**Kick-off: professional colour video monitor**

Studios, edit rooms and exhibition halls are asking us for a large colour monitor built round a picture tube. They run it all day, often in stacks, and change inputs and settings by hand. We plan 20,000 a year.

**Picture.** PAL, at least 560 mm visible diagonal. The visible opening must be 4:3 within 3% everywhere. Colours must stay true beside another running monitor and after the set has been turned round.

**Size and handling.** At most 720 mm wide, 560 mm high and 550 mm deep, without the mains cord. At most 65 kg. Two people must be able to grip and lift it. It must carry a second one of its kind on top.

**Surroundings.** Continuous use in a 35 °C room, stacked and with its back against a wall.

**Controls.** Input choice, picture and sound are set from the front. Rarely used adjustments belong at the rear, where the front controls can also be locked. The mains switch is worked from the front with no more than 10 N and breaks both poles.

**Connections.** 220 to 240 V, 50 Hz, at most 200 W. Two looped 75 ohm video lines on BNC, a 21-pin AV socket to EN 50049, a 9-pin D connector for RGB, and terminals for two 8 ohm loudspeakers.

**Safety.** No opening to the inside wider than 4 mm. Housing material of flame class V-0.

**Cost and making.** Factory cost of at most €550, tube included. We are a television set maker. We have no welding shop, and the tool budget allows at most one moving side core in any tool.

## Design

**What the brief asks of the structure**

About 65% of the weight is the picture tube. A tube of this class weighs about 36 kg with its rim band, and with some 20 kg of housing, steel and other parts I expect 56 kg for the whole set. A second monitor on top then weighs 56 × 9.81 = 549 N, and I design for 560 N. The other cases are two people lifting the set, a finger on the mains key, and up to 200 W of heat leaving a stacked set with a wall behind it.

**The tube sets the depth**

I take a 68 cm tube with 114° deflection. From the centre of deflection to the screen it needs about 317 / tan 57° = 206 mm. A 90° tube is easier to scan, but even at the smallest picture allowed it needs 280 / tan 45° = 280 mm. That would take this 493 mm deep layout to about 567 mm, over the limit of 550.

**Keys beside the screen**

A strip of keys under the screen would add about 42 mm to every monitor in a stack. On the taller feet that lifting needs, that makes 533 + 42 = 575 mm, 15 mm too much. Width is easier to spare, so the keys stand in two columns beside the tube. Twenty 12 mm keys at 24 mm pitch need 19 × 24 + 12 = 468 mm in one column, more than the 424 mm seat, so each side has ten. Each cap sits on a bought 1.6 N switch with 0.25 mm travel.

**One moulding carries the glass**

An inner steel frame could hold the tube, but it would add parts and cost under a housing that is needed anyway. So the cabinet does it. It is ABS V0 with 4.2 mm walls and a 4 mm web 100 mm behind the front. Four M5×35 bolts pass through the tube's lugs, the web and 13 mm bosses. Three ribs tie each boss to the nearest walls. At rest each bolt carries 36.2 × 9.81 / 4 = 89 N. Whether warm bosses keep the bolts tight for years has yet to be calculated.

The same bolts take the magnetic shield on a second set of nuts. It is a 1.2 mm steel box round the funnel, and it also holds two degaussing loops. Together they are meant to keep colours true beside another set.

**An open frame behind a narrow cover**

A full-width closed box is the obvious back. Stacked, its top vents would breathe only through the gap that the feet leave, 30 mm on the taller ones, and its plain sides would give no grip at the rear. I close the electronics in a cover only 445 mm wide and 457 mm high instead, and continue the full outline as an open frame. The covers of two stacked monitors are then about 53 mm apart, and 78 mm with the taller feet.

The frame has four hollow posts, 44 × 36 mm at their rear ends, with at least 59 mm of hand room beside the cover's main body. Its rear ring stands 3 mm behind the cover, so a wall touches the frame first. Front feet sit under the cabinet and rear feet under the ring, so an upper monitor stands above the lower one's feet.

Air enters through 41 floor slots, about 73 cm² at their narrowest, and leaves through 62 slots in the cover's top, about 86 cm².

**Steel from the cabinet to the rear panels**

The chassis must slide in from behind, but the cabinet's fixing points lie outside the shield. Two Z-shaped stays bridge that step. Two more Z sections form the chassis sides, with a tray between them and a panel across the rear at top and bottom. The large boards stand on the sides. The power and audio boards lie on the tray.

The upper panel has five knobs and two slide switches that lock the front keys and the remote control. The lower one has the sockets.

**Mains kept away from the finger**

A mains switch directly behind its key would be short and cheap, but would bring mains wiring into the key strip. I put a two-pole switch in a plastic cup on the cabinet's web. A plastic shaft 37 mm long reaches it from the key, and the solder tags begin about 90 mm behind the front. The shaft only butts against the key, so the front comes off without undoing a joint. When the front is fitted, the shaft's thin end must find a 4.6 mm guide hole in the bezel. The stroke is 3 mm. The switch takes 5 N and the return spring about 2 N, so the finger pushes about 7 N.

**Processes at 20,000 a year**

The housing, key units and small plastic pieces are injection moulded. They ask for even walls, 3.5 mm in the bezel, cover and frame, with 0.6° of draft and rounded inner corners. Only the cabinet's floor slots and the cover's top slots need a side core, one in each tool.

Shield, stays, chassis and connector panel are pierced, blanked and bent from 1.2 mm galvanised steel, with an inner bend radius of 1.2 mm. Pressed-in nuts and standoffs replace welding. Stays and chassis sides are symmetrical about mid-height, so one tool makes both left and right. Heat sinks are sawn from one extrusion.

**Bought parts**

The tube with its band, yoke, neck magnets, flyback transformer, high-voltage resistor block, degaussing loops, switches, potentiometers, sockets, cord and fasteners are bought. The housing is laid out round their sizes.

**Order of assembly**

The mains switch goes into the empty cabinet first, while its screws can be reached. The tube follows from the front and is bolted down. The shield comes from behind with its loops, then the bezel with both key units. Yoke, magnets, anode cap and wedges go on next, then the stays, the wired chassis, the neck board and the two rear panels. After adjustment the cover goes on with the frame already screwed to it.

**Check against the brief**

The changes named below are not yet in the model: among other things, it still has the shorter feet and the mask edges that leave the opening too high in the middle, and it lacks the relay for the degaussing loops.

*Size and mass.* Met: 653 × 508 × 493 mm of the 720 × 560 × 550 allowed, including the power key, which stands 1 mm proud. The taller feet make the height 533 mm. Mass is met at an estimated 56 kg, with 65 allowed.

*Picture.* The diagonal is met at about 635 mm, with 560 asked. The 4:3 opening is missed in part. It is 1.33 at the sides, but the sloping mask follows curved glass, so in the middle it is 415 mm high and the ratio falls to 1.25. Before release the mask's top and bottom edges must reach further in there, so that the opening is 390 mm high across its whole width: 518 / 390 = 1.33. PAL decoding has no delay line, and the scanning has no pincushion correction. Both stay open: colours can show stripes and a 114° tube bows the picture's sides, so the boards need both before release. Colour beside another set and after turning is to be tested; the degaussing loops act only at switch-on. A set turned while it runs would keep its colour stains, so before release the power board needs a relay that lets a front key start the loops again.

*Stacking.* To be tested. If the cabinet's side walls took all 560 N over the length of the feet, the stress would be 280 / (60 × 4.2) = 1.1 MPa. But the front feet stand about 2 mm inside those walls, so the top's bending and creep must be worked out too, and the frame needs a real load trial.

*Lifting.* Missed in part. The posts give a grip only at the rear, but the glass makes the set heavy in front. Each person also needs a hand under the cabinet, where the gap of about 5 mm has no room for fingers until the set is tilted. Before release all four feet must become 25 mm taller, which makes the set 508 + 25 = 533 mm high and also gives the floor air more room. Glue alone may not hold rubber that tall when the set is pushed, so its fixing has to be worked out. So has the strength of the posts' screws.

*Heat and power.* To be tested. Floor air arrives through a gap of only 5 to 7 mm, which the taller feet raise to 30 to 32 mm. The 175 W is a rating, not yet measured against the 200 W allowed, nor tried at 220 and 240 V. The temperatures inside, in a 35 °C room, must be calculated before release.

*Controls.* Met in hardware: twenty front keys, rear adjusters, lockout switches and a two-pole mains switch at about 7 N, with 10 allowed. The controller's program is still to be written, so the keys' functions are to be tested.

*Connections.* All the sockets are there. With the set against a wall, 46 mm remain behind the connector panel. That is too little: a straight BNC plug and its cable's bend need about 60 mm. The frame must reach further back, for which 57 mm are free. Loudspeaker output is to be tested. The extra monitor output is 6 dB low when terminated, so its driver needs twice the gain.

*Safety.* Openings are met only at nominal size: the widest are 4 mm, at the remote eye and the slide switches, so their tolerance must lie on the small side. The housing is ABS V0. The high-voltage hold-down must still be proved on a set.

*Cost.* Not costed: parts and work must be added up against the €550 before release. The load-carrying cabinet and the shared steel parts serve it.

*Volume and tooling.* Tooling is met: there is no welding, and no tool has more than one side core. Press and assembly times for 20,000 a year are still to be worked out.

*Weak spots.* I estimate that the tube's bosses bear about 11 g along the tube and 15 g across it, so the carton must cushion to that. The cabinet is up to 6.5 mm thick at the web's rounded corners and may show sink marks; if it does, that rounding must shrink.

design.py (build123d, millimetres) builds the pieces and their assembly, and ends with product, the parts list, where each made piece names the folder of its shop programs. Its other words: bodies: what moves as one, the first standing still; joins: how the copies of a body hold; joints: a tree, each at 0 in the pose drawn; holds_by: the pair that keeps a setting, or hand, or load; stops: copies that meet at the end of a range; followers: pushed along until they touch; springs: their two ends; cables: drawn only; order: each copy with the way it comes from, and how far; show: about six seconds of the product at work; set: formed after fitting; carries: the load of its use; yearly: how many are made in a year; spec: the ratings, loads, sizes and flows of such a product. Part 1 of 2:

FILE: design.py
"""27 inch colour video monitor with an open rear frame.

The housing, tube and chassis have their origin where the tube's axis meets the front face: y is the depth behind it.
"""
import math

from build123d import *


# Housing
WIDTH, HEIGHT, DEPTH = 653, 503, 492
AXIS = 256.5  # tube axis above the floor
CORNER, WALL, DRAFT = 5, 3.5, 0.6
SLOPE = math.tan(math.radians(DRAFT))
BLEND = WALL / 2  # radius in the corners where walls meet
BEZEL_Y, CABINET_Y, SHOULDER_Y, COVER_Y = 42, 192, 222, 455  # where each part of the housing ends
MOUTH, PICTURE, MASK_Y = (544, 424), (516, 388), 33  # the bezel's mask, at the front and at the glass
GLASS_GAP = 2  # between mask and glass
LIP = 5  # tongue at each seam
RECESS_X, RECESS_H, RECESS_Y = 283.7, 424, 30  # seats of the key units, with room beside them for the gate's vestige
SEAT_BLEND, RIM_CHAMFER = 1.2, 0.9  # in the seats' corners, and on the key frames to clear it
CABINET_WALL, WEB_Y, WEB_T = 4.2, 100, 4  # web that carries the tube
WEB_BLEND = 1.2  # on both sides of its root, small enough to leave no lump
MOUNT_D, MOUNT_Y, MOUNT_BORE, MOUNT_RIB = 13, 119, 5.9, 2.5  # ribbed bosses behind the web, for the tube's bolts
BEZEL_SCREWS = [(x, z) for x in (-200, 0, 200) for z in (-234, 234)]
BEZEL_BOSS_Y = 26
SLOT_W, SLOT_PITCH = 3.2, 10
FLOOR_SLOTS, FLOOR_SLOT_L, FLOOR_SLOT_Y = 41, 56, 148
TOP_SLOTS, TOP_SLOT_L, TOP_SLOT_YS = 31, 44, (324, 376)
COVER_RING, COVER_BODY = (649, 499), (445, 457)
STEP_W, STEP_Y = 524, 262
BULGE, BULGE_END, BULGE_Y = (400, 210), (290, 176), 489  # room for the neck board
WINDOW, WINDOW_Y = (340, 70), 448  # over the two rear panels
FRAME, FRAME_WINDOW, FRAME_CHAMFER = (651, 501.4), (573, 454), 22
RING_Y, CAP_BOSS_Y, CAP_Y = 450, 467, 482
POST = (44, 36)
POSTS = [(i * (FRAME[0] - POST[0]) / 2, k * (FRAME[1] - POST[1]) / 2) for i in (-1, 1) for k in (-1, 1)]
POST_SCREWS = [(x + dx, z) for x, z in POSTS for dx in (-6.5, 6.5)]
CAP_SCREWS = [(i * x, k * z) for x, z in ((120, 239), (306, 170)) for i in (-1, 1) for k in (-1, 1)]
FOOT, FOOT_CORNER, FOOT_T = (60, 26), 6, 6
FEET = [(k * x, y, angle) for k in (-1, 1) for x, y, angle in ((307, 76, 90), (250, 466, 0))]

FACE_Y, FACE_R = 10, 1500
FUNNEL = [(120, 560, 432, 35), (150, 510, 384, 60), (190, 390, 296, 80), (225, 260, 216, 85)]  # depth, width, height, corner
CONE, NECK_R, BASE_Y = [(85, 250), (45, 280), (22, 310)], 15, 430  # radius and depth
BAND_Y, BAND_T, LUG_T = 58, 1.5, 2.5
BOLT_X, BOLT_Z = 278, 228
BOLTS = [(i * BOLT_X, k * BOLT_Z) for i in (-1, 1) for k in (-1, 1)]
YOKE_Y, RINGS_Y, COLLAR_YS, COLLAR_L, PINCH_Z = 262, 356, (332, 386), 12, 21.5
ANODE_D, ANODE_Y = 7, 208
WEDGE_ANGLE, WEDGES = 14, (45, 135, 225, 315)

# Shield
SHIELD, SHIELD_Y, SHIELD_T, SHIELD_WINDOW = (580, 428), 190, 1.2, (416, 320)
SHIELD_SKIRT, SHIELD_SIDE, SHIELD_GAP, SHIELD_CORNER, EAR_W, EAR_Z = 58, 65, 4, 60, 20, 240
EAR_Y = MOUNT_Y + 5  # on the tube nuts
COIL_D, COIL_OUT, COIL_IN, COIL_END = 8, (272, 202), (222, 172), 25
TIES = [(x, z) for x in (-COIL_OUT[0], COIL_OUT[0]) for z in (-150, -70, 70, 150)]
HOOK_X, HOOK_Z, HOOK_ANGLE, EARTH_SPRING = 212, -70, 28, (46, 6, 0.8)  # spring: length over its eyes, diameter, wire
TIE_HOLE, TIE_HOLES = 3.2, [(x + dx, z) for x, z in TIES for dx in (-4.5, 4.5)] + [(-HOOK_X, HOOK_Z), (HOOK_X, HOOK_Z)]
BLOCK_AT, BLOCK_PITCH = (80, 187), 76

# Stays and chassis
SHEET, SHEET_CORNER = 1.2, 3  # thickness and bend radius; corners of the blanks
STAY_Y, STAY_REAR_Y, STAY_H = 116, 205, 390
STAY_XS = (318, 295, 236)  # edge of the foot, web, edge of the rear flange
STAY_SCREWS = [(309, z) for z in (-170, -85, 0, 85, 170)]
SIDE_SCREWS = [(248, z) for z in (-160, 0, 160)]
COVER_SCREWS = [(278, z) for z in (-175, -60, 60, 175)]
SIDE_Y, SIDE_REAR_Y, SIDE_H = STAY_REAR_Y + SHEET, 445, 432
SIDE_XS = (262, 205, 180)  # edge of the front flange, web, edge of the rear flange
TRAY_Z, TRAY_YS, TRAY_RIM, TRAY_GAP = -216, (212, 430), 20, 3
TRAY_SCREW_YS, TRAY_SCREW_Z = (235, 321, 407), -204
PANEL, PANEL_Z, CONTROL_T = (406, 90), 168, 2.5
PANEL_SPAN, PANEL_FLANGE, PANEL_RIB = 350, 12, (2, 18)  # stiffeners along both panels' long edges
PANEL_SCREWS = [(u, v) for u in (-192, 192) for v in (-25, 25)]
STANDOFF_D, STANDOFF_L, PANEL_GAP = 4.2, 8, 10
CLINCH_D, STUD_D = {3: 4.2, 4: 5.4}, 4  # holes for clinch nuts by their thread, and for the earth stud
CORD_AT, CORD_HOLE, EARTH_AT = (150, -14), (12, 10.8), (150, 16)

# Key units
UNIT_W, UNIT_H, UNIT_WALL = 41.6, 423.4, 2.2
UNIT_X = 305.1
UNIT_SCREWS = [(x, z) for x in (-10, 10) for z in (-198, 198)]
KEY, KEY_PITCH, KEY_COUNT, KEYS_Z = (22, 12), 24, 10, -40
KEYS = [(0, (i - (KEY_COUNT - 1) / 2) * KEY_PITCH) for i in range(KEY_COUNT)]
KEY_BOARD_Y, KEY_TRAVEL, KEY_PLAY, KEY_STOP = 8.2, 0.25, 0.5, 0.7
TACT_H, TACT_HEAD, TACT_LEGS = 7.3, 2.4, (6.5, 4.5)
RIB, GRIP, SOCKET_PLAY = 0.3, 0.2, 0.2  # crush ribs of the push-on sockets: radius, and what a stem takes off them
HARNESS_D, MAINS_SLOT = 18, (16, 32)  # the harness plugs pass through these
EYE = (0, -128)  # remote detector
POWER_KEY, POWER_Z, POWER_TRAVEL = (22, 16), 125, 3
SPRING_D, SPRING_WIRE, SPRING_L = 8.6, 0.6, RECESS_Y - 1
GUIDE_Y, STEM_Y, PLUNGER_Y, PLUNGER = 10, 20, 52, 3.3
CUP, CUP_Y, CUP_WALL, CUP_EARS, SWITCH_PITCH = (27, 43), 62, 2.5, 56, 26

# Boards: size and screw holes
BOARD_T = 1.6
BOARDS = {
    "key": ((30, 272), [(0, v) for v in (-96, 0, 96)]),
    "power": ((270, 190), [(u, v) for u in (-128, 0, 128) for v in (-88, 88)]),
    "audio": ((80, 190), [(u, v) for u in (-33, 33) for v in (-88, 88)]),
    "side": ((330, 200), [(u, v) for u in (-158, 0, 158) for v in (-93, 93)]),
    "neck": ((120, 150), []),
    "controller": ((48, 36), []),
    "control": ((220, 50), [(u, v) for u in (-100, 35, 100) for v in (-18, 18)]),
    "connector": ((290, 78), [(u, v) for u in (-138, -13, 138) for v in (-33, 33)]),
}
POWER_X, AUDIO_X, BOARDS_Y, NECK_BOARD_Y, CONTROL_U, CONNECTOR_U = 40, -142, 321, 448, -30, -17
POTS, POT_TURN, POT_SHAFT, POT_PINS_V = [(-80 + 25 * i, 0) for i in range(5)], 300, 6, -7.5
LOCKOUTS, LOADS, SLIDE_TRAVEL = [(55, 0), (80, 0)], [(48, -2), (68, -2)], 4
BNCS = [(-73 + 24 * i, 22) for i in range(5)]
PHONOS = [(u, v) for u, _ in BNCS for v in (0, -22)] + [(48, -22)]
JACKS = [(-128, -18), (-104, -18)]
SOCKETS = {"speaker": ((-116, 14), (44, 20)), "recorder": ((58, 20), (28, 16)),  # place and size
           "av": ((107, 18), (48, 17)), "rgb": ((107, -14), (31, 12.5))}
AV_PINS = [((10.5 - n) * 3.81 / 2, 2.54 * (-1) ** n) for n in range(1, 22)]  # EN 50049, seen from outside; the last is the shell
SINK, SINK_BASE, FIN, FINS, SINK_PITCH, SINK_THREAD, TAB_Z = (50, 30, 70), 6, 1.6, 6, 36, 9, 18
SINKS = {"power": [(-35, -62)], "deflection": [(-90, 45), (60, 45)], "audio": [(0, -45), (0, 37)]}
LEG_PITCH, TAB_T = {3: 4.8, 5: 2.4}, {3: 2.5, 5: 1.3}  # by the number of legs
FLYBACK_AT, HEADER_AT = (92, -48), (-48, 42)
HEADER, HEADER_PITCH = (20, 3.2, 7), 3.96  # holds the controller board upright on the power board
PLUGS = {  # harness connectors on each board, named for where they lead
    "key": {"signal": (0, -KEY_PITCH)},
    "power": {"mains": (-112, 72), "switch": (-112, -40), "coil": (-112, -68), "deflection": (105, 10), "neck": (105, 40), "signal": (60, 78), "audio": (25, 78)},
    "audio": {"power": (20, 76), "speakers": (-15, 76), "signal": (0, -76)},
    "deflection": {"power": (-145, -10), "yoke": (0, -40), "signal": (140, 60)},
    "signal": {"power": (145, -60), "audio": (145, -20), "connector": (120, 78), "neck": (0, 78), "control": (-120, 78),
               "deflection": (-140, 30), "right": (-90, -80), "left": (-40, -80)},
    "neck": {"signal": (-35, 62), "earth": (35, 62), "power": (30, -60)},
    "control": {"signal": (70, 16)},
    "connector": {"signal": (100, 3), "speakers": (-116, -4)},
}

UP = (Align.CENTER, Align.CENTER, Align.MIN)
DOWN = (Align.CENTER, Align.CENTER, Align.MAX)


def depth(y):
    """The sketch plane at depth y, seen from the front."""
    return Plane.XZ.offset(-y)


def both_sides(places):
    return [(side * x, z) for side in (1, -1) for x, z in places]


def less(size, wall):
    return size[0] - 2 * wall, size[1] - 2 * wall


def edges_at(part, y):
    """The edges that lie flat at depth y."""
    return part.edges().filter_by(lambda edge: all(abs((edge @ t).Y - y) < 0.01 for t in (0, 0.5, 1)))


def roots(part, y):
    """The edges round all that stands on the widest face at depth y."""
    face = part.faces().filter_by(Plane.XZ).filter_by_position(Axis.Y, y - 0.01, y + 0.01).sort_by(SortBy.AREA)[-1]
    return face.inner_wires().edges()


def block(y0, y1, size, corner, places=((0, 0),), draft=DRAFT, blend=0):
    """Rounded blocks of that size at depth y0, narrowing toward y1, where their edges are rounded by blend."""
    with BuildPart() as blocks:
        with BuildSketch(depth(y0)):
            with Locations(*places):
                RectangleRounded(*size, corner)
        extrude(amount=y0 - y1, taper=draft)
        if blend:
            fillet(edges_at(blocks, y1), blend)
    return blocks.part


def pins(y0, y1, d, places, draft=DRAFT):
    """Round bosses or cores of diameter d at depth y0, narrowing toward y1."""
    with BuildPart() as cones:
        with Locations(*[Plane((x, y0, z), z_dir=(0, y1 - y0, 0)).location for x, z in places]):
            if draft:
                Cone(d / 2, d / 2 - abs(y1 - y0) * math.tan(math.radians(draft)), abs(y1 - y0), align=UP)
            else:
                Cylinder(d / 2, abs(y1 - y0), align=UP)
    return cones.part


def holes(y0, y1, d, places):
    return pins(y0, y1, d, places, 0)


def flare(*sections):
    """Straight flanks between rounded rectangles, each given as depth, size and corner."""
    with BuildPart() as body:
        for y, size, corner in sections:
            with BuildSketch(depth(y)):
                RectangleRounded(*size, corner)
        loft(ruled=True)
    return body.part


def behind_face(gap):
    """All that lies behind the tube's cylindrical face, and gap in front of it."""
    with BuildPart() as room:
        with BuildSketch():
            with Locations((0, FACE_Y + FACE_R)):
                Circle(FACE_R + gap)
            Rectangle(WIDTH, 2 * DEPTH, mode=Mode.INTERSECT)
        extrude(amount=HEIGHT / 2, both=True)
    return room.part


def mask(wall):
    """The funnel from the bezel's front down to the glass, grown by wall."""
    return flare((0, less(MOUTH, -wall), 4 + wall), (MASK_Y, less(PICTURE, -wall), 10 + wall))


def slots(count, length, ys, z, way):
    """Vent slots through a wall, widening from height z outward."""
    with BuildPart() as vents:
        with BuildSketch(Plane.XY.offset(z + way * 10)):
            with Locations(*[(0, y) for y in ys]):
                with GridLocations(SLOT_PITCH, 0, count, 1):
                    Rectangle(SLOT_W + 0.4, length)
        extrude(amount=-way * 10, taper=1.5)
    return vents.part


def floor_slots():
    return slots(FLOOR_SLOTS, FLOOR_SLOT_L, [FLOOR_SLOT_Y], 7 - HEIGHT / 2, -1)


def top_slots():
    return slots(TOP_SLOTS, TOP_SLOT_L, TOP_SLOT_YS, COVER_BODY[1] / 2 - 7, 1)


def crush_ribs(across, angles):
    """Ribs along a socket's wall that grip a stem of that size."""
    with BuildSketch() as ribs:
        for angle in angles:
            with PolarLocations((across - GRIP) / 2 + RIB, 1, angle):
                Circle(RIB)
    return ribs.sketch


def square_socket(across):
    with BuildSketch() as socket:
        Rectangle(across + SOCKET_PLAY, across + SOCKET_PLAY)
        add(crush_ribs(across, (0, 90, 180, 270)), mode=Mode.SUBTRACT)
    return socket.sketch


# ---------------------------------------------------------------- housing

def make_bezel():
    rim_y, seat = BEZEL_Y - 1, 60
    seats = both_sides([(RECESS_X + seat / 2, 0)])
    with BuildPart() as room:
        add(block(rim_y, WALL, less((WIDTH, HEIGHT), WALL), 2.5))
        add(block(0, RECESS_Y + WALL, less((seat, RECESS_H), -WALL - 0.3), 5.5, seats, blend=SEAT_BLEND + WALL), mode=Mode.SUBTRACT)
        fillet(room.edges(Select.NEW) - edges_at(room, WALL), BLEND)
        add(mask(WALL), mode=Mode.SUBTRACT)
        fillet(edges_at(room, WALL), BLEND)
    with BuildPart() as bezel:
        add(block(rim_y, 0, (WIDTH, HEIGHT), CORNER))
        fillet(bezel.faces().sort_by(Axis.Y)[0].edges(), 2)
        add(room.part, mode=Mode.SUBTRACT)
        add(block(0, RECESS_Y, less((seat, RECESS_H), -0.3), 2, seats, blend=SEAT_BLEND), mode=Mode.SUBTRACT)
        add(mask(0), mode=Mode.SUBTRACT)
        add(behind_face(GLASS_GAP) & block(0, BEZEL_Y, (2 * RECESS_X - 9, MOUTH[1] + 12), 4, draft=0), mode=Mode.SUBTRACT)
        add(block(rim_y, BEZEL_Y - LIP - 0.3, less((WIDTH, HEIGHT), 1.8), 3.2), mode=Mode.SUBTRACT)
        add(pins(WALL, BEZEL_BOSS_Y, 8.5, BEZEL_SCREWS))
        add(pins(BEZEL_BOSS_Y, WALL - 1, 3.3, BEZEL_SCREWS), mode=Mode.SUBTRACT)
        for d, places in ((3.4, both_sides([(UNIT_X + x, z) for x, z in UNIT_SCREWS])),
                          (HARNESS_D, both_sides([(UNIT_X, KEYS_Z - KEY_PITCH)])),
                          (4.6, [(UNIT_X, POWER_Z)])):  # guides the switch shaft
            add(pins(RECESS_Y, RECESS_Y + WALL, d, places), mode=Mode.SUBTRACT)
    return bezel.part


def tube_mounts():
    """A boss for each tube bolt, with one rib into the side wall and two slanted ones into the top or the floor."""
    back, (x, z) = WEB_Y + WEB_T, less((WIDTH / 2, HEIGHT / 2), 1.5)
    slant = (z - BOLT_Z) / math.sin(math.radians(45))
    with BuildPart() as mounts:
        add(pins(back, MOUNT_Y, MOUNT_D, [(BOLT_X, BOLT_Z)]))
        for angle, reach in ((0, x - BOLT_X), (45, slant), (135, slant)):
            with Locations(Location((BOLT_X, 0, BOLT_Z), (0, -angle, 0))):
                add(block(back, MOUNT_Y, (reach, MOUNT_RIB), 0.5, [(reach / 2, 0)]))
        mirror(about=Plane.YZ)
        mirror(about=Plane.XY)
    return mounts.part


def make_cabinet():
    back, inside = WEB_Y + WEB_T, less((WIDTH, HEIGHT), CABINET_WALL)
    ears = [(UNIT_X, POWER_Z + k * CUP_EARS / 2) for k in (-1, 1)]
    with BuildPart() as cabinet:
        add(block(BEZEL_Y, CABINET_Y, (WIDTH, HEIGHT), CORNER))
        add(block(BEZEL_Y, BEZEL_Y - LIP, less((WIDTH, HEIGHT), 2.1), 3))
        add(block(BEZEL_Y - LIP, WEB_Y, inside, 2, blend=WEB_BLEND), mode=Mode.SUBTRACT)
        add(block(CABINET_Y, back, less(inside, -0.3), 2.3, blend=WEB_BLEND), mode=Mode.SUBTRACT)
        add(block(WEB_Y, back, less(FUNNEL[0][1:3], -6), 41), mode=Mode.SUBTRACT)
        # Screw wells reach forward to the bezel's bosses.
        add(pins(WEB_Y, BEZEL_BOSS_Y, 16.5, BEZEL_SCREWS))
        add(pins(back, BEZEL_BOSS_Y + 3, 11, BEZEL_SCREWS), mode=Mode.SUBTRACT)
        add(holes(BEZEL_BOSS_Y, back, 4.5, BEZEL_SCREWS), mode=Mode.SUBTRACT)
        add(pins(back, STAY_Y, 8.5, both_sides(STAY_SCREWS)))
        add(holes(WEB_Y, STAY_Y, 3.2, both_sides(STAY_SCREWS)), mode=Mode.SUBTRACT)
        add(pins(back, back + 7, 7, ears))
        add(holes(WEB_Y, back + 7, 2.4, ears), mode=Mode.SUBTRACT)
        add(tube_mounts())
        add(pins(WEB_Y, MOUNT_Y, MOUNT_BORE, BOLTS), mode=Mode.SUBTRACT)
        add(pins(WEB_Y, back, HARNESS_D, both_sides([(UNIT_X, KEYS_Z - KEY_PITCH)])), mode=Mode.SUBTRACT)
        add(block(WEB_Y, back, MAINS_SLOT, 4, [(UNIT_X, POWER_Z)]), mode=Mode.SUBTRACT)
        add(floor_slots(), mode=Mode.SUBTRACT)
    return cabinet.part


def cover_body(wall, blend=0):
    """The rear cover's outside, or the room that lies a wall's thickness inside it."""
    with BuildPart() as body:
        add(block(CABINET_Y, SHOULDER_Y - wall, less(COVER_RING, wall), CORNER - 0.8 * wall, blend=blend))
        add(block(SHOULDER_Y - wall, STEP_Y - wall, less((STEP_W, COVER_BODY[1]), wall), 30 - wall, blend=blend))
        add(block(SHOULDER_Y - wall, COVER_Y - wall, less(COVER_BODY, wall), 10 - wall, blend=blend))
        add(flare((COVER_Y - wall, less(BULGE, 0.6 * wall), 10 - wall), (BULGE_Y - wall, less(BULGE_END, 0.6 * wall), 10 - wall)))
        if blend:
            fillet(edges_at(body, BULGE_Y - wall), blend)
    return body.part


def make_rear_cover():
    windows, screws = [(0, -PANEL_Z), (0, PANEL_Z)], both_sides(COVER_SCREWS)
    with BuildPart() as cove:  # blends the step into the sides, and runs out at top and bottom
        add(block(SHOULDER_Y, STEP_Y, COVER_RING, CORNER))
        add(block(SHOULDER_Y, COVER_Y, COVER_BODY, 10))
        fillet(roots(cove, STEP_Y), BLEND)
        add(block(SHOULDER_Y, COVER_Y, (STEP_W, COVER_BODY[1]), 30), mode=Mode.INTERSECT)
    with BuildPart() as cover:
        add(cover_body(0))
        add(cove.part)
        fillet(roots(cover, SHOULDER_Y) + roots(cover, COVER_Y), BLEND)
        add(block(CABINET_Y, CABINET_Y - LIP, less(COVER_RING, 2.2), 3))
        add(cover_body(WALL, BLEND), mode=Mode.SUBTRACT)
        add(block(CABINET_Y - LIP, CABINET_Y, less(COVER_RING, WALL - 0.1), 2.2), mode=Mode.SUBTRACT)
        add(block(COVER_Y - WALL, WINDOW_Y, less(WINDOW, -2.5), 5, windows))
        add(pins(SHOULDER_Y - WALL, SIDE_Y, 16, screws))
        fillet(roots(cover, SHOULDER_Y - WALL) + roots(cover, COVER_Y - WALL), BLEND)
        add(block(COVER_Y, WINDOW_Y, WINDOW, 3, windows, 2), mode=Mode.SUBTRACT)
        add(pins(SHOULDER_Y, SIDE_Y + 3, 10.5, screws), mode=Mode.SUBTRACT)
        add(holes(SIDE_Y, SHOULDER_Y, 4.5, screws + POST_SCREWS), mode=Mode.SUBTRACT)
        add(top_slots(), mode=Mode.SUBTRACT)
    return cover.part


def frame_ring(y0, y1, wall, blend=0):
    """The rear frame's four cross bars between two depths, or the channel a wall's thickness inside them."""
    with BuildPart() as ring:
        with BuildSketch(depth(y0)):
            RectangleRounded(*less(FRAME, wall), CORNER - 0.7 * wall)
        extrude(amount=y0 - y1, taper=DRAFT)
        with BuildSketch(depth(y0)) as window:
            Rectangle(*less(FRAME_WINDOW, -wall))
            chamfer(window.vertices(), FRAME_CHAMFER + 0.6 * wall)
        extrude(amount=y0 - y1, taper=-DRAFT, mode=Mode.SUBTRACT)
        if blend:
            fillet(edges_at(ring, y1), blend)
    return ring.part


def posts(y, wall, blend=0):
    """The frame's four bars from front to back, or the room a wall's thickness inside them."""
    with BuildPart() as post:
        for at in (CAP_Y, y):
            with BuildSketch(depth(at)):
                RectangleRounded(*less(POST, wall + SLOPE * (CAP_Y - at)), CORNER - 0.8 * wall)
        loft()
        if blend:
            fillet(edges_at(post, y), blend)
    return [Pos(x, 0, z) * post.part for x, z in POSTS]


def make_rear_frame():
    floor = SHOULDER_Y + WALL
    with BuildPart() as frame:
        add(frame_ring(CAP_Y, RING_Y, 0))
        add(posts(SHOULDER_Y, 0.2))
        add(frame_ring(CAP_Y, RING_Y + WALL, WALL, BLEND), mode=Mode.SUBTRACT)
        add(posts(floor, WALL + 0.2, BLEND), mode=Mode.SUBTRACT)
        add(pins(floor, floor + 11, 8, POST_SCREWS))
        add(pins(SHOULDER_Y, floor + 11, 3.3, POST_SCREWS), mode=Mode.SUBTRACT)
        add(pins(RING_Y + WALL, CAP_BOSS_Y, 6.5, CAP_SCREWS))
        add(pins(CAP_BOSS_Y, RING_Y + WALL - 1, 2.4, CAP_SCREWS), mode=Mode.SUBTRACT)
    return frame.part

def make_frame_cap():  # closes the hollow bars
    with BuildPart() as cap:
        add(frame_ring(CAP_Y, DEPTH, 0))
        fillet(cap.faces().sort_by(Axis.Y)[-1].edges(), 2)
        add(frame_ring(CAP_Y, DEPTH - WALL, 3), mode=Mode.SUBTRACT)
        add(pins(DEPTH - WALL, CAP_BOSS_Y, 11.5, CAP_SCREWS))
        add(pins(DEPTH, CAP_BOSS_Y + 2.5, 7.5, CAP_SCREWS), mode=Mode.SUBTRACT)
        add(holes(CAP_BOSS_Y, DEPTH, 3.4, CAP_SCREWS), mode=Mode.SUBTRACT)
    return cap.part


def make_foot():
    with BuildPart() as foot:
        with BuildSketch():
            RectangleRounded(*FOOT, FOOT_CORNER)
        extrude(amount=FOOT_T)
    return foot.part


# ---------------------------------------------------------------- key units and power switch

def make_key_frame(power):
    """The right frame also guides the power key and has the remote detector's eye."""
    bosses = [(x, KEYS_Z + z) for x, z in BOARDS["key"][1]]
    with BuildPart() as frame:
        add(block(RECESS_Y, 0, (UNIT_W, UNIT_H), 2))
        fillet(frame.faces().sort_by(Axis.Y)[0].edges(), 1)
        chamfer(edges_at(frame, RECESS_Y), RIM_CHAMFER)
        add(block(RECESS_Y, UNIT_WALL, less((UNIT_W, UNIT_H), UNIT_WALL), 1.6, blend=UNIT_WALL / 2), mode=Mode.SUBTRACT)
        add(block(UNIT_WALL, 0, less(KEY, -KEY_PLAY), 1.8, [(x, KEYS_Z + z) for x, z in KEYS]), mode=Mode.SUBTRACT)
        add(pins(UNIT_WALL, RECESS_Y, 6.5, UNIT_SCREWS))
        add(pins(RECESS_Y, UNIT_WALL + 1, 2.5, UNIT_SCREWS), mode=Mode.SUBTRACT)
        add(pins(UNIT_WALL, KEY_BOARD_Y, 6, bosses))
        add(holes(1.2, KEY_BOARD_Y, 2.4, bosses), mode=Mode.SUBTRACT)
        if power:
            add(block(UNIT_WALL, GUIDE_Y, less(POWER_KEY, -2), 3, [(0, POWER_Z)]))
            fillet(frame.edges(Select.LAST).group_by(Axis.Y)[0], UNIT_WALL / 2)
            add(block(GUIDE_Y, 0, less(POWER_KEY, -0.3), 1.5, [(0, POWER_Z)]), mode=Mode.SUBTRACT)
            add(holes(0, UNIT_WALL, 4, [(EYE[0], KEYS_Z + EYE[1])]), mode=Mode.SUBTRACT)
    return frame.part


def make_key():
    """Stands on the square head of its switch, whose top is at z = 0; the lamp shines through it.
    Pushed hard at one end, its skirt comes down on the board and spares the switch."""
    rim = KEY_STOP - TACT_H
    with BuildPart() as key:
        with BuildSketch(Plane.XY.offset(rim)):
            RectangleRounded(*KEY, 1.3)
        extrude(amount=1.5 - rim, taper=DRAFT)
        fillet(key.faces().sort_by(Axis.Z)[-1].edges(), 0.5)
        with BuildSketch(Plane.XY.offset(rim)):
            RectangleRounded(*less(KEY, 1.2), 0.5)
        extrude(amount=-rim, taper=DRAFT, mode=Mode.SUBTRACT)
        with BuildSketch():
            Circle(2.7)
            add(square_socket(TACT_HEAD), mode=Mode.SUBTRACT)
        extrude(amount=-2.5)
    return key.part


def make_power_key():
    flange = GUIDE_Y + 1.5
    with BuildPart() as key:
        add(block(GUIDE_Y, -1, POWER_KEY, 1.3))
        fillet(key.faces().sort_by(Axis.Y)[0].edges(), 0.5)
        add(block(flange, GUIDE_Y, less(POWER_KEY, -1.5), 2))
        add(block(flange, 1, less(POWER_KEY, 1.6), 0.6), mode=Mode.SUBTRACT)
        add(pins(1, STEM_Y, 6.4, [(0, 0)]))
        add(pins(STEM_Y, 1, 2.8, [(0, 0)]), mode=Mode.SUBTRACT)
    return key.part


def make_key_spring():
    with BuildPart() as spring:
        Cylinder(SPRING_D / 2, SPRING_L, align=UP)
        Cylinder(SPRING_D / 2 - SPRING_WIRE, SPRING_L, align=UP, mode=Mode.SUBTRACT)
    return spring.part


def make_switch_shaft():
    with BuildPart() as shaft:
        add(pins(PLUNGER_Y - 2, STEM_Y, 4.3, [(0, 0)]))
        add(block(PLUNGER_Y + 5, PLUNGER_Y - 2, (7, 7), 1))
        with BuildSketch(depth(PLUNGER_Y)):
            add(square_socket(PLUNGER))
        extrude(amount=-5, mode=Mode.SUBTRACT)
    return shaft.part


def make_switch_cover():
    with BuildPart() as cover:
        add(block(WEB_Y, CUP_Y, CUP, 4.5, blend=1.5 * CUP_WALL))
        add(block(WEB_Y, WEB_Y - CUP_WALL, (12, CUP_EARS + 10), 4))
        fillet(edges_at(cover, WEB_Y - CUP_WALL).filter_by(Axis.X).sort_by_distance((0, WEB_Y, 0))[:2], CUP_WALL / 2)
        add(block(WEB_Y, CUP_Y + CUP_WALL, less(CUP, CUP_WALL), 2, blend=CUP_WALL / 2), mode=Mode.SUBTRACT)
        add(holes(CUP_Y, WEB_Y, 3.4, [(0, k * pitch / 2) for k in (-1, 1) for pitch in (CUP_EARS, SWITCH_PITCH)]), mode=Mode.SUBTRACT)
        add(holes(CUP_Y, WEB_Y, 6, [(0, 0)]), mode=Mode.SUBTRACT)
    return cover.part


def make_mains_switch():
    y = CUP_Y + CUP_WALL
    with BuildPart() as switch:
        add(block(y, y + 2, (14, SWITCH_PITCH + 8), 1, draft=0))
        add(block(y + 2, y + 25, (16, 19), 1, draft=0))
        add(block(y + 25, y + 31, (0.8, 3), 0.2, [(x, z) for x in (-3, 3) for z in (-4, 4)], 0))  # solder tags
        add(holes(y, y + 2, 3, [(0, -SWITCH_PITCH / 2), (0, SWITCH_PITCH / 2)]), mode=Mode.SUBTRACT)
        add(block(y, y + 12 + POWER_TRAVEL, (PLUNGER + 0.2, PLUNGER + 0.2), 0.1, draft=0), mode=Mode.SUBTRACT)
    return switch.part


def make_plunger():
    return block(PLUNGER_Y, CUP_Y + CUP_WALL + 12, (PLUNGER, PLUNGER), 0.2, draft=0)



def turned(profile, angle=360):
    """A body of revolution about the tube's axis, from points of radius and depth."""
    with BuildPart() as body:
        with BuildSketch():
            Polygon(*profile, align=None)
        revolve(axis=Axis.Y, revolution_arc=angle)
    return body.part


def cone_r(y):
    (r0, y0), (r1, y1) = CONE[:2]
    return r0 + (r1 - r0) * (y - y0) / (y1 - y0)


def anode():
    """The anode button's place on top of the funnel, its z axis pointing out of the glass."""
    (y0, _, h0, _), (y1, _, h1, _) = FUNNEL[2:]
    fall = (h0 - h1) / 2 / (y1 - y0)
    return Plane((0, ANODE_Y, h0 / 2 - fall * (ANODE_Y - y0)), x_dir=(1, 0, 0), z_dir=(0, fall, 1)).location


def make_tube():
    y0, w, h, corner = FUNNEL[0]
    with BuildPart() as tube:
        add(block(0, y0, (w, h), corner, draft=0) & behind_face(0))
        for y, w, h, corner in FUNNEL:
            with BuildSketch(depth(y)):
                RectangleRounded(w, h, corner)
        with BuildSketch(depth(CONE[0][1])):
            RectangleRounded(2 * CONE[0][0] + 4, 2 * CONE[0][0] + 4, CONE[0][0])
        loft(ruled=True)
        add(turned([(0, CONE[0][1]), *CONE, (NECK_R, 330), (NECK_R, BASE_Y), (8, BASE_Y), (8, BASE_Y + 12), (0, BASE_Y + 12)]))
        with Locations(anode()):
            Cylinder(ANODE_D / 2, 5, align=DOWN, mode=Mode.SUBTRACT)
    return tube.part


def make_anode_cap():
    with BuildPart() as cap:
        Cone(24, 9, 9, align=UP)
        Cylinder(ANODE_D / 2 + 0.02, 4.5, align=DOWN)  # spring clip
    return cap.part


def make_rim_band():
    _, w, h, corner = FUNNEL[0]
    with BuildPart() as band:
        add(block(BAND_Y, WEB_Y, less((w, h), -BAND_T), corner + BAND_T, draft=0))
        with BuildSketch(depth(WEB_Y)):
            for x, z in BOLTS:
                SlotCenterPoint((x - math.copysign(12, x), z - math.copysign(17, z)), (x, z), 24)
        extrude(amount=LUG_T)
        add(block(BAND_Y, WEB_Y, (w, h), corner, draft=0), mode=Mode.SUBTRACT)
        add(holes(BAND_Y, WEB_Y, 5.5, BOLTS), mode=Mode.SUBTRACT)
    return band.part


def collar(y):
    """Slit collar on the neck; one of its ears is tapped for the pinch screw."""
    with BuildPart() as clamp:
        with BuildSketch(depth(y)):
            Circle(NECK_R + 3)
            with Locations((0, PINCH_Z - 2)):
                Rectangle(10, 12)
            Circle(NECK_R, mode=Mode.SUBTRACT)
            with Locations((0, PINCH_Z - 2)):
                Rectangle(2, 12, mode=Mode.SUBTRACT)
        extrude(amount=-COLLAR_L)
        with Locations(Location((0, y + COLLAR_L / 2, PINCH_Z), (0, 90, 0))):
            Cylinder(1.7, 5, align=UP, mode=Mode.SUBTRACT)
            Cylinder(1.5, 5, align=DOWN, mode=Mode.SUBTRACT)
    return clamp.part


def make_yoke():
    rim = cone_r(YOKE_Y) + 8
    with BuildPart() as yoke:
        add(turned([(rim, YOKE_Y), (rim + 12, YOKE_Y), (rim + 12, YOKE_Y + 12), (62, 290), (42, 322), (42, COLLAR_YS[0]),
                    (NECK_R + 0.5, COLLAR_YS[0]), (25, 310), (CONE[1][0] + 2, CONE[1][1])]))
        add(collar(COLLAR_YS[0]))
    return yoke.part


def make_neck_rings():
    """Three pairs of tabbed ring magnets on a sleeve."""
    with BuildPart() as rings:
        add(holes(RINGS_Y, COLLAR_YS[1], 2 * NECK_R + 4, [(0, 0)]))
        for i, angle in enumerate((50, 130, 20, 160, 75, 105)):
            with BuildSketch(depth(RINGS_Y + 4 + 4 * i)):
                Circle(25)
                with PolarLocations(27, 1, angle):
                    SlotOverall(20, 8)
            extrude(amount=-2.5)
        add(holes(RINGS_Y, COLLAR_YS[1], 2 * NECK_R + 0.6, [(0, 0)]), mode=Mode.SUBTRACT)
        add(collar(COLLAR_YS[1]))
    return rings.part


def make_wedge():
    y0, y1 = YOKE_Y - 8, YOKE_Y + 12
    profile = [(cone_r(y0), y0), (cone_r(y0) + 6, y0 + 2), (cone_r(YOKE_Y) + 8, YOKE_Y), (cone_r(y1) + 4, y1), (cone_r(y1), y1)]
    with BuildPart() as wedge:
        add(turned(profile, WEDGE_ANGLE), rotation=(0, -WEDGE_ANGLE / 2, 0))
    return wedge.part


def make_tube_socket():
    with BuildPart() as socket:
        Cylinder(17, NECK_BOARD_Y - BASE_Y, align=UP)
        with Locations((0, 0, NECK_BOARD_Y - BASE_Y)):
            Cylinder(7.97, 13, align=DOWN, mode=Mode.SUBTRACT)
    return socket.part


def make_degaussing_coil():
    (xo, zo), (xi, zi) = COIL_OUT, COIL_IN
    half = [(xo, zo), (xo, COIL_END), (xi, COIL_END), (xi, zi)]
    with BuildPart() as coil:
        with BuildLine(depth(SHIELD_Y - SHIELD_T - COIL_D / 2)) as path:
            FilletPolyline(*half, *[(-x, z) for x, z in half[::-1]], radius=20, close=True)
        with BuildSketch(Plane(path.wire() @ 0, z_dir=path.wire() % 0)):
            Circle(COIL_D / 2)
        sweep(path=path.wire())
    return coil.part


def make_coil_tie():
    """Drawn closed round the coil and through two holes of the shield, whose back is at y = 0."""
    with BuildPart() as tie:
        with BuildSketch():
            with Locations((0, -(COIL_D + SHIELD_T) / 2)):
                RectangleRounded(COIL_D + 2, COIL_D + SHIELD_T + 2, 1.5)
                RectangleRounded(COIL_D, COIL_D + SHIELD_T, 0.5, mode=Mode.SUBTRACT)
            with Locations((0, 2.5)):
                Rectangle(4.5, 4)
        extrude(amount=1.25, both=True)
    return tie.part


def make_earth_spring():
    length, d, wire = EARTH_SPRING
    with BuildPart() as spring:
        with Locations(Location(((length - d) / 2, 0, 0), (0, 90, 0))):
            Cylinder(d / 2, length - 2.5 * d)
            Cylinder(d / 2 - wire, length - 2.5 * d, mode=Mode.SUBTRACT)
        with BuildSketch():
            with Locations(((length - d) / 2, 0)):
                SlotOverall(length, d - 0.1)
                SlotOverall(length - 2 * wire, d - 0.1 - 2 * wire, mode=Mode.SUBTRACT)
        extrude(amount=wire / 2, both=True)
    return spring.part


def make_resistor_block():
    with BuildPart() as unit:
        Box(BLOCK_PITCH + 10, 12, 3, align=UP)
        Box(BLOCK_PITCH - 14, 30, 24, align=UP)
        with GridLocations(BLOCK_PITCH, 0, 2, 1):
            Hole(1.7)
    return unit.part


# ---------------------------------------------------------------- sheet steel

def folded(points, t, length, plane=Plane.XY):
    """Sheet of thickness t along a middle line, bent at an inner radius of t, length wide about the plane."""
    with BuildPart() as strip:
        with BuildSketch(plane):
            with BuildLine():
                FilletPolyline(*points, radius=1.5 * t)
            trace(line_width=t)
        extrude(amount=length / 2, both=True)
        ends = strip.edges().filter_by(GeomType.LINE).filter_by(lambda edge: abs(edge.length - t) < 1e-4)
        tips = [plane.from_local_coords(tip) for tip in (points[0], points[-1])]
        fillet([edge for edge in ends if any(abs((edge.center() - tip).length - length / 2) < 1e-4 for tip in tips)], SHEET_CORNER)
    return strip.part


def make_shield():
    t, x, z = SHIELD_T, SHIELD[0] / 2 - SHIELD_T / 2, SHIELD[1] / 2 - SHIELD_T / 2
    y, side_y, ear_y = SHIELD_Y - t / 2, SHIELD_Y - SHIELD_SIDE, EAR_Y + t / 2
    with BuildPart() as shield:
        add(folded([(ear_y, -EAR_Z), (ear_y, -z), (y, -z), (y, z), (ear_y, z), (ear_y, EAR_Z)], t, 2 * BOLT_X + EAR_W, Plane.YZ))
        with Locations((0, SHIELD_Y - SHIELD_SKIRT, 0)):
            Box(2 * BOLT_X - EAR_W, SHIELD_Y, HEIGHT, align=(Align.CENTER, Align.MAX, Align.CENTER), mode=Mode.SUBTRACT)
        add(folded([(-x, side_y), (-x, y), (x, y), (x, side_y)], t, SHIELD[1] - 2 * SHIELD_GAP))
        add(block(SHIELD_Y - t, SHIELD_Y, SHIELD_WINDOW, SHIELD_CORNER, draft=0), mode=Mode.SUBTRACT)
        add(holes(EAR_Y, EAR_Y + t, 5.5, BOLTS), mode=Mode.SUBTRACT)
        add(holes(SHIELD_Y - t, SHIELD_Y, TIE_HOLE, TIE_HOLES), mode=Mode.SUBTRACT)
        add(holes(SHIELD_Y - t, SHIELD_Y, CLINCH_D[3], block_screws()), mode=Mode.SUBTRACT)
    return shield.part


def block_screws():
    return [(BLOCK_AT[0] + k * BLOCK_PITCH / 2, BLOCK_AT[1]) for k in (-1, 1)]


def zed(xs, y0, y1, height):
    """A Z section whose flanges begin at the depths y0 and y1."""
    web, y0, y1 = xs[1] + SHEET / 2, y0 + SHEET / 2, y1 + SHEET / 2
    return folded([(xs[0], y0), (web, y0), (web, y1), (xs[2], y1)], SHEET, height)


def make_stay():
    with BuildPart() as stay:
        add(zed(STAY_XS, STAY_Y, STAY_REAR_Y, STAY_H))
        add(holes(STAY_Y, STAY_Y + SHEET, 4.5, STAY_SCREWS), mode=Mode.SUBTRACT)
        add(holes(STAY_REAR_Y, SIDE_Y, CLINCH_D[4], SIDE_SCREWS + COVER_SCREWS), mode=Mode.SUBTRACT)
    return stay.part


def panel_screws():
    return [(u, k * PANEL_Z + v) for k in (-1, 1) for u, v in PANEL_SCREWS if u > 0]


def side_standoffs():
    return [(BOARDS_Y + v, u) for u, v in BOARDS["side"][1]]


def tray_screws():
    return [(y, z) for y in TRAY_SCREW_YS for z in (TRAY_SCREW_Z, -TRAY_SCREW_Z)]


def make_chassis_side():
    with BuildPart() as side:
        add(zed(SIDE_XS, SIDE_Y, SIDE_REAR_Y - SHEET, SIDE_H))
        add(holes(SIDE_Y, SIDE_Y + SHEET, 4.5, SIDE_SCREWS), mode=Mode.SUBTRACT)
        with BuildSketch(Plane.YZ.offset(SIDE_XS[1])):
            with Locations(*tray_screws()):
                Circle(2.25)
            with Locations(*side_standoffs()):
                Circle(STANDOFF_D / 2)
        extrude(amount=SHEET, mode=Mode.SUBTRACT)
        add(holes(SIDE_REAR_Y - SHEET, SIDE_REAR_Y, CLINCH_D[4], panel_screws()), mode=Mode.SUBTRACT)
    return side.part


def tray_standoffs():
    return [(x + u, BOARDS_Y + v) for x, kind in ((POWER_X, "power"), (AUDIO_X, "audio")) for u, v in BOARDS[kind][1]]


def make_chassis_tray():
    x, z, top = SIDE_XS[1] - SHEET / 2, TRAY_Z + SHEET / 2, TRAY_Z + TRAY_RIM
    y0, y1 = TRAY_YS[0] + SHEET / 2, TRAY_YS[1] - SHEET / 2
    with BuildPart() as tray:
        add(folded([(-x, top), (-x, z), (x, z), (x, top)], SHEET, y1 - y0 - 2 * TRAY_GAP, depth((y0 + y1) / 2)))
        add(folded([(y0, top), (y0, z), (y1, z), (y1, top)], SHEET, 2 * (x - TRAY_GAP), Plane.YZ))
        with Locations(*[(u, v, z) for u, v in tray_standoffs()]):
            Cylinder(STANDOFF_D / 2, SHEET, mode=Mode.SUBTRACT)
        with BuildSketch(Plane.YZ):
            with Locations(*[(y, TRAY_SCREW_Z) for y in TRAY_SCREW_YS]):
                Circle(CLINCH_D[4] / 2)
        extrude(amount=SIDE_XS[1], both=True, mode=Mode.SUBTRACT)
    return tray.part


# ---------------------------------------------------------------- rear panels

def connector_holes():
    """Round holes by their diameter, and windows by their size, about the middle of the connector board."""
    rounds = {11.6: BNCS, 10.2: PHONOS, 6.5: JACKS, STANDOFF_D: BOARDS["connector"][1]}
    windows = [(at, less(size, -0.3)) for at, size in SOCKETS.values()] + [(at, (4, 5 + SLIDE_TRAVEL)) for at in LOADS]
    return rounds, windows


def make_connector_panel():
    rounds, windows = connector_holes()
    edge, z = (PANEL[1] - SHEET) / 2, SHEET / 2
    with BuildPart() as panel:
        add(folded([(-edge, -PANEL_FLANGE), (-edge, z), (edge, z), (edge, -PANEL_FLANGE)], SHEET, PANEL_SPAN, Plane.YZ))
        with BuildSketch():
            RectangleRounded(PANEL[0], PANEL[1] - 2 * TRAY_GAP, SHEET_CORNER)
        extrude(amount=SHEET)
        with BuildSketch():
            with Locations(CORD_AT):
                Circle(CORD_HOLE[0] / 2)
                Rectangle(*CORD_HOLE, mode=Mode.INTERSECT)
            with Locations(*PANEL_SCREWS):
                Circle(2.25)
            with Locations(EARTH_AT):
                Circle(STUD_D / 2)
            for d, places in rounds.items():
                with Locations(*[(CONNECTOR_U + u, v) for u, v in places]):
                    Circle(d / 2)
            for (u, v), size in windows:
                with Locations((CONNECTOR_U + u, v)):
                    RectangleRounded(*size, 0.8)
        extrude(amount=SHEET, mode=Mode.SUBTRACT)
    return panel.part


def make_control_panel():
    with BuildPart() as panel:
        with BuildSketch():
            RectangleRounded(*PANEL, SHEET_CORNER)
            with Locations(*PANEL_SCREWS):
                Circle(2.25, mode=Mode.SUBTRACT)
            with Locations((CONTROL_U, 0)):
                with Locations(*POTS):
                    Circle(3.65, mode=Mode.SUBTRACT)
                with Locations(*LOCKOUTS):
                    RectangleRounded(4, 5 + SLIDE_TRAVEL, 0.5, mode=Mode.SUBTRACT)
        extrude(amount=CONTROL_T)
        with BuildSketch():
            with GridLocations(0, PANEL[1] - 3 * PANEL_RIB[0], 1, 2):
                Rectangle(PANEL_SPAN, PANEL_RIB[0])
        extrude(amount=-PANEL_RIB[1], taper=DRAFT)
        fillet(panel.edges(Select.LAST).group_by(Axis.Z)[-1], CONTROL_T / 2)
        with Locations(*[(CONTROL_U + u, v) for u, v in BOARDS["control"][1]]):
            Cone(3.1, 3.25, PANEL_GAP, align=DOWN)
            Cone(1.25, 1.15, PANEL_GAP, align=DOWN, mode=Mode.SUBTRACT)
    return panel.part


def make_knob():
    """For a 6 mm D shaft, whose end is at z = 0."""
    bore = (POT_SHAFT + SOCKET_PLAY) / 2
    with BuildPart() as socket:
        Cone(bore + 6.5 * SLOPE, bore, 6.5, align=DOWN)
        with BuildSketch():
            with Locations((0, 4.5)):
                Rectangle(POT_SHAFT, POT_SHAFT)
            add(crush_ribs(POT_SHAFT, (180, 270, 0)))
        extrude(amount=-6.5, mode=Mode.SUBTRACT)
    with BuildPart() as knob:
        with BuildSketch(Plane.XY.offset(-9.5)):
            Circle(8)
        extrude(amount=11.5, taper=2)
        fillet(knob.edges().sort_by(Axis.Z)[-1], 1)
        with Locations((0, 0, -9.5)):
            Cone(6.3, 6, 9.5, align=UP, mode=Mode.SUBTRACT)
        Cone(4.3, 4.5, 6.5, align=DOWN)
        add(socket.part, mode=Mode.SUBTRACT)
        with Locations((0, -4.5, 2)):
            Box(1, 4, 0.8, mode=Mode.SUBTRACT)  # pointer
    return knob.part


# ---------------------------------------------------------------- boards and their large parts

def sink_screws(kind):
    return [(u + k * SINK_PITCH / 2, v + SINK_BASE / 2) for u, v in SINKS.get(kind, []) for k in (-1, 1)]


def board_plan(kind):
    """Size and screw holes of a board."""
    size, screws = BOARDS.get(kind, BOARDS["side"])
    return size, screws + sink_screws(kind)


def make_board(kind):
    size, screws = board_plan(kind)
    with BuildPart() as board:
        with BuildSketch():
            Rectangle(*size)
            for place in screws:
                with Locations(place):
                    Circle(1.6, mode=Mode.SUBTRACT)
        extrude(amount=BOARD_T)
    return board.part

def sink_outline():
    w, h, _ = SINK
    starts = [-w / 2 + i * (w - FIN) / (FINS - 1) for i in range(FINS)]
    comb = [p for x in starts for p in ((x, SINK_BASE), (x, h), (x + FIN, h), (x + FIN, SINK_BASE))]
    return [(-w / 2, 0), (w / 2, 0), *comb[-2:0:-1]]


def make_heat_sink():
    with BuildPart() as sink:
        with BuildSketch():
            Polygon(*sink_outline(), align=None)
        extrude(amount=SINK[2])
        with Locations(*[(k * SINK_PITCH / 2, SINK_BASE / 2) for k in (-1, 1)]):
            Cylinder(1.5, SINK_THREAD, align=UP, mode=Mode.SUBTRACT)
            Cylinder(1.25, SINK_THREAD + 2, align=UP, mode=Mode.SUBTRACT)
        add(holes(0, SINK_BASE, 3, [(0, TAB_Z)]), mode=Mode.SUBTRACT)
    return sink.part


def make_power_device(legs):
    """TO-220 with its legs spread, its back on y = 0: insulated with three legs, on a grounded metal tab with five."""
    with BuildPart() as device:
        add(block(0, -TAB_T[legs], (10.4, 15), 0.3, [(0, TAB_Z - 4.5)], 0))
        add(block(0, -4.5, (10.4, 8.5), 0.3, [(0, TAB_Z - 7.75)], 0))
        add(holes(0, -TAB_T[legs], 3.2, [(0, TAB_Z)]), mode=Mode.SUBTRACT)
        with Locations((0, -3)):
            with GridLocations(LEG_PITCH[legs], 0, legs, 1):
                Box(0.7, 0.5, TAB_Z - 11, align=UP)
                Cone(0.8, 0.4, 0.8, align=UP)  # solder
    return device.part


def make_flyback():
    with BuildPart() as flyback:
        Cylinder(24, 68, align=UP)
        with Locations((-20, 0, 0)):
            Box(34, 16, 62, align=UP)  # ferrite core
        with Locations((0, 24, 15)):
            Box(30, 16, 48, align=UP)  # focus and screen controls
        with Locations((8, 0, 68)):
            Cone(7, 4, 16, align=UP)  # anode lead's outlet
    return flyback.part


def make_pin_header():
    with BuildPart() as header:
        Box(*HEADER, align=UP)
    return header.part


def make_tact_body():
    with BuildPart() as body:
        Box(6, 6, 3.5, align=UP)
        with GridLocations(*TACT_LEGS, 2, 2):
            Box(0.6, 0.7, 2, align=UP)
        with Locations((0, 0, 2.7 - KEY_TRAVEL)):
            Cylinder(1.85, 2, align=UP, mode=Mode.SUBTRACT)
    return body.part


def make_tact_button():
    with BuildPart() as button:
        with Locations((0, 0, 2.7)):
            Cylinder(1.75, 1.6, align=UP)
            Box(TACT_HEAD, TACT_HEAD, TACT_H - 2.7, align=UP)
    return button.part


def make_pot_body():
    with BuildPart() as body:
        Box(9.5, 10.6, PANEL_GAP, align=UP)
        with Locations((0, POT_PINS_V + 1)):
            with GridLocations(2.5, 0, 3, 1):
                Box(0.9, 2.5, 4, align=UP)
        with Locations((0, 0, PANEL_GAP)):
            Cylinder(3.5, 5, align=UP)
        with Locations((0, 0, PANEL_GAP - 2)):
            Cylinder(3.06, 7, align=UP, mode=Mode.SUBTRACT)
    return body.part


def make_pot_shaft():
    with BuildPart() as shaft:
        with Locations((0, 0, PANEL_GAP + 15)):
            Cylinder(POT_SHAFT / 2, 16.8, align=DOWN)
            with Locations((0, 4.5)):
                Box(POT_SHAFT, POT_SHAFT, 7, align=DOWN, mode=Mode.SUBTRACT)
    return shaft.part


def make_slide_body():
    with BuildPart() as body:
        Box(6.9, 12.7, 8, align=UP)
        with Locations((0, 0, 7)):
            Box(3.2, 4 + SLIDE_TRAVEL, 1, align=UP, mode=Mode.SUBTRACT)
    return body.part


def make_slide_lever():
    with BuildPart() as lever:
        with Locations((0, -SLIDE_TRAVEL / 2, 7.05)):
            Box(3, 4, 8, align=UP)
    return lever.part


def make_round_socket(barrel, length, bore, studs=False):
    """BNC, phono or 3.5 mm jack: stands on the connector board and reaches through the panel."""
    with BuildPart() as socket:
        Box(barrel + 3, barrel + 3, PANEL_GAP - SHEET, align=UP)
        Cylinder(barrel / 2, PANEL_GAP + length, align=UP)
        with Locations((0, 0, PANEL_GAP + length)):
            Cylinder(bore / 2, 8, align=DOWN, mode=Mode.SUBTRACT)
        if studs:
            with Locations(Location((0, 0, PANEL_GAP + length - 4), (0, 90, 0))):
                Cylinder(1, barrel + 1.4)
            with Locations((0, 0, PANEL_GAP + length)):
                Cylinder(bore / 2, 8, align=DOWN, mode=Mode.SUBTRACT)
    return socket.part


def make_block_socket(kind, contacts, hole):
    w, h = SOCKETS[kind][1]
    with BuildPart() as socket:
        with BuildSketch():
            RectangleRounded(w, h, 1)
        extrude(amount=PANEL_GAP + 4)
        with Locations((0, 0, PANEL_GAP + 4)):
            with Locations(*contacts):
                Box(*hole, 6, align=DOWN, mode=Mode.SUBTRACT)
    return socket.part


def make_rgb_socket():
    """DE-9, male: pins 2.77 apart, the first at the top left; screws 25 apart."""
    with BuildPart() as socket:
        with BuildSketch():
            RectangleRounded(*SOCKETS["rgb"][1], 1)
        extrude(amount=PANEL_GAP)
        with BuildSketch(Plane.XY.offset(PANEL_GAP)):
            Trapezoid(17.9, 9.2, 80, rotation=180)
            Trapezoid(16.9, 8.4, 80, rotation=180, mode=Mode.SUBTRACT)
            with Locations(*[(2.77 * (i - (n - 1) / 2), v) for n, v in ((5, 1.42), (4, -1.42)) for i in range(n)]):
                Circle(0.5)
            with GridLocations(25, 0, 2, 1):
                RegularPolygon(2.7, 6)
                Circle(1.4, mode=Mode.SUBTRACT)
        extrude(amount=6)
    return socket.part


def make_cord_bush():
    with BuildPart() as bush:
        Cylinder(5.9, 1.3, align=DOWN)
        with Locations((0, 0, -1.3)):
            Cone(5.1, 6.5, 8.3, align=DOWN)
        Box(20, 10.6, 20, mode=Mode.INTERSECT)
        Cylinder(7.5, 6.4, align=UP)
        Cylinder(3.4, 20, mode=Mode.SUBTRACT)
    return bush.part


def make_plug():
    """CEE 7/7."""
    with BuildPart() as plug:
        with BuildSketch(Plane.XZ):
            Polygon((0, 0), (18.4, 0), (18.4, 17.5), (19.25, 17.5), (19.25, 21.5), (9, 38), (6, 38), (4.5, 62), (0, 62), align=None)
        revolve()
        with GridLocations(19, 0, 2, 1):
            Cylinder(2.4, 19, align=DOWN)
    return plug.part


def make_earth_tag():
    with BuildPart() as tag:
        Cylinder(4, 0.8, align=UP)
        with Locations((-10, 0)):
            Box(14, 4, 0.8, align=UP)
        with Locations((-13, 0)):
            Box(8, 4, 4, align=UP)
        Hole(2.15)
    return tag.part


# ---------------------------------------------------------------- fasteners

def make_screw(d, length, head, head_h):
    with BuildPart() as screw:
        Cylinder(head / 2, head_h, align=UP)
        fillet(screw.edges().sort_by(Axis.Z)[-1], head_h / 2)
        Cylinder(d / 2, length, align=DOWN)
        with Locations((0, 0, head_h)):
            with PolarLocations(0, 2, angular_range=180):
                Box(0.9 * d, 0.2 * d, head_h, mode=Mode.SUBTRACT)
    return screw.part


def make_hexagon(flats, height, bore=0, flange=0, shank=None):
    """A nut, flange nut or bolt."""
    with BuildPart() as hexagon:
        with BuildSketch():
            RegularPolygon(flats / 2, 6, major_radius=False)
        extrude(amount=height)
        if flange:
            Cylinder(flange / 2, 1, align=UP)
        if shank:
            Cylinder(*shank, align=DOWN)
        else:
            Hole(bore / 2)
    return hexagon.part


def make_ring(outer, bore, height, shank=0):
    """A standoff, washer or clinch nut."""
    with BuildPart() as ring:
        Cylinder(outer / 2, height, align=UP)
        if shank:
            Cylinder(shank / 2, 0.9, align=DOWN)
        Hole(bore / 2)
    return ring.part


def make_stud():
    with BuildPart() as stud:
        Cylinder(STUD_D / 2, 10, align=UP)
    return stud.part


# ---------------------------------------------------------------- places

HOME = Pos(0, 0, AXIS)
SIDES = [HOME, HOME * Rot(0, 180, 0)]  # right, left
OVER = Rot(180, 0, 0)
TOP = Pos(0, 0, BOARD_T)


def front(y, x=0, z=0):
    """A place at depth y whose z axis points to the front."""
    return HOME * Pos(x, y, z) * Rot(90, 0, 0)


def rear(y, x=0, z=0):
    return front(y, x, z) * Rot(0, 180, 0)


def on(base, places, turn=Location()):
    return [base * Pos(place) * turn for place in places]


UNITS = [HOME * Pos(UNIT_X, 0, 0), HOME * Pos(-UNIT_X, 0, 0)]
KEY_BOARDS = [front(KEY_BOARD_Y + BOARD_T, x, KEYS_Z) for x in (UNIT_X, -UNIT_X)]
TACTS = [place for board in KEY_BOARDS for place in on(board * TOP, KEYS)]
POWER = HOME * Pos(UNIT_X, 0, POWER_Z)
POWER_BOARD, AUDIO_BOARD = (HOME * Pos(x, BOARDS_Y, TRAY_Z + STANDOFF_L) for x in (POWER_X, AUDIO_X))
DEFLECTION_BOARD, SIGNAL_BOARD = (side * Pos(SIDE_XS[1] + SHEET - STANDOFF_L, BOARDS_Y, 0) * Rot(0, -90, 0) for side in SIDES)
HEADER_PLACE = POWER_BOARD * TOP * Pos(HEADER_AT)
CONTROLLER_BOARD = HEADER_PLACE * Pos(0, HEADER[1] / 2 + BOARD_T, BOARDS["controller"][0][1] / 2) * Rot(90, 0, 0)
NECK_BOARD = front(NECK_BOARD_Y + BOARD_T)
CONTROL_PANEL, CONNECTOR_PANEL = rear(SIDE_REAR_Y, 0, PANEL_Z), rear(SIDE_REAR_Y, 0, -PANEL_Z)
CONTROL_BOARD = CONTROL_PANEL * Pos(CONTROL_U, 0, -PANEL_GAP - BOARD_T)
CONNECTOR_BOARD = CONNECTOR_PANEL * Pos(CONNECTOR_U, 0, SHEET - PANEL_GAP - BOARD_T)
SINK_BOARDS = {"power": POWER_BOARD, "deflection": DEFLECTION_BOARD, "audio": AUDIO_BOARD}
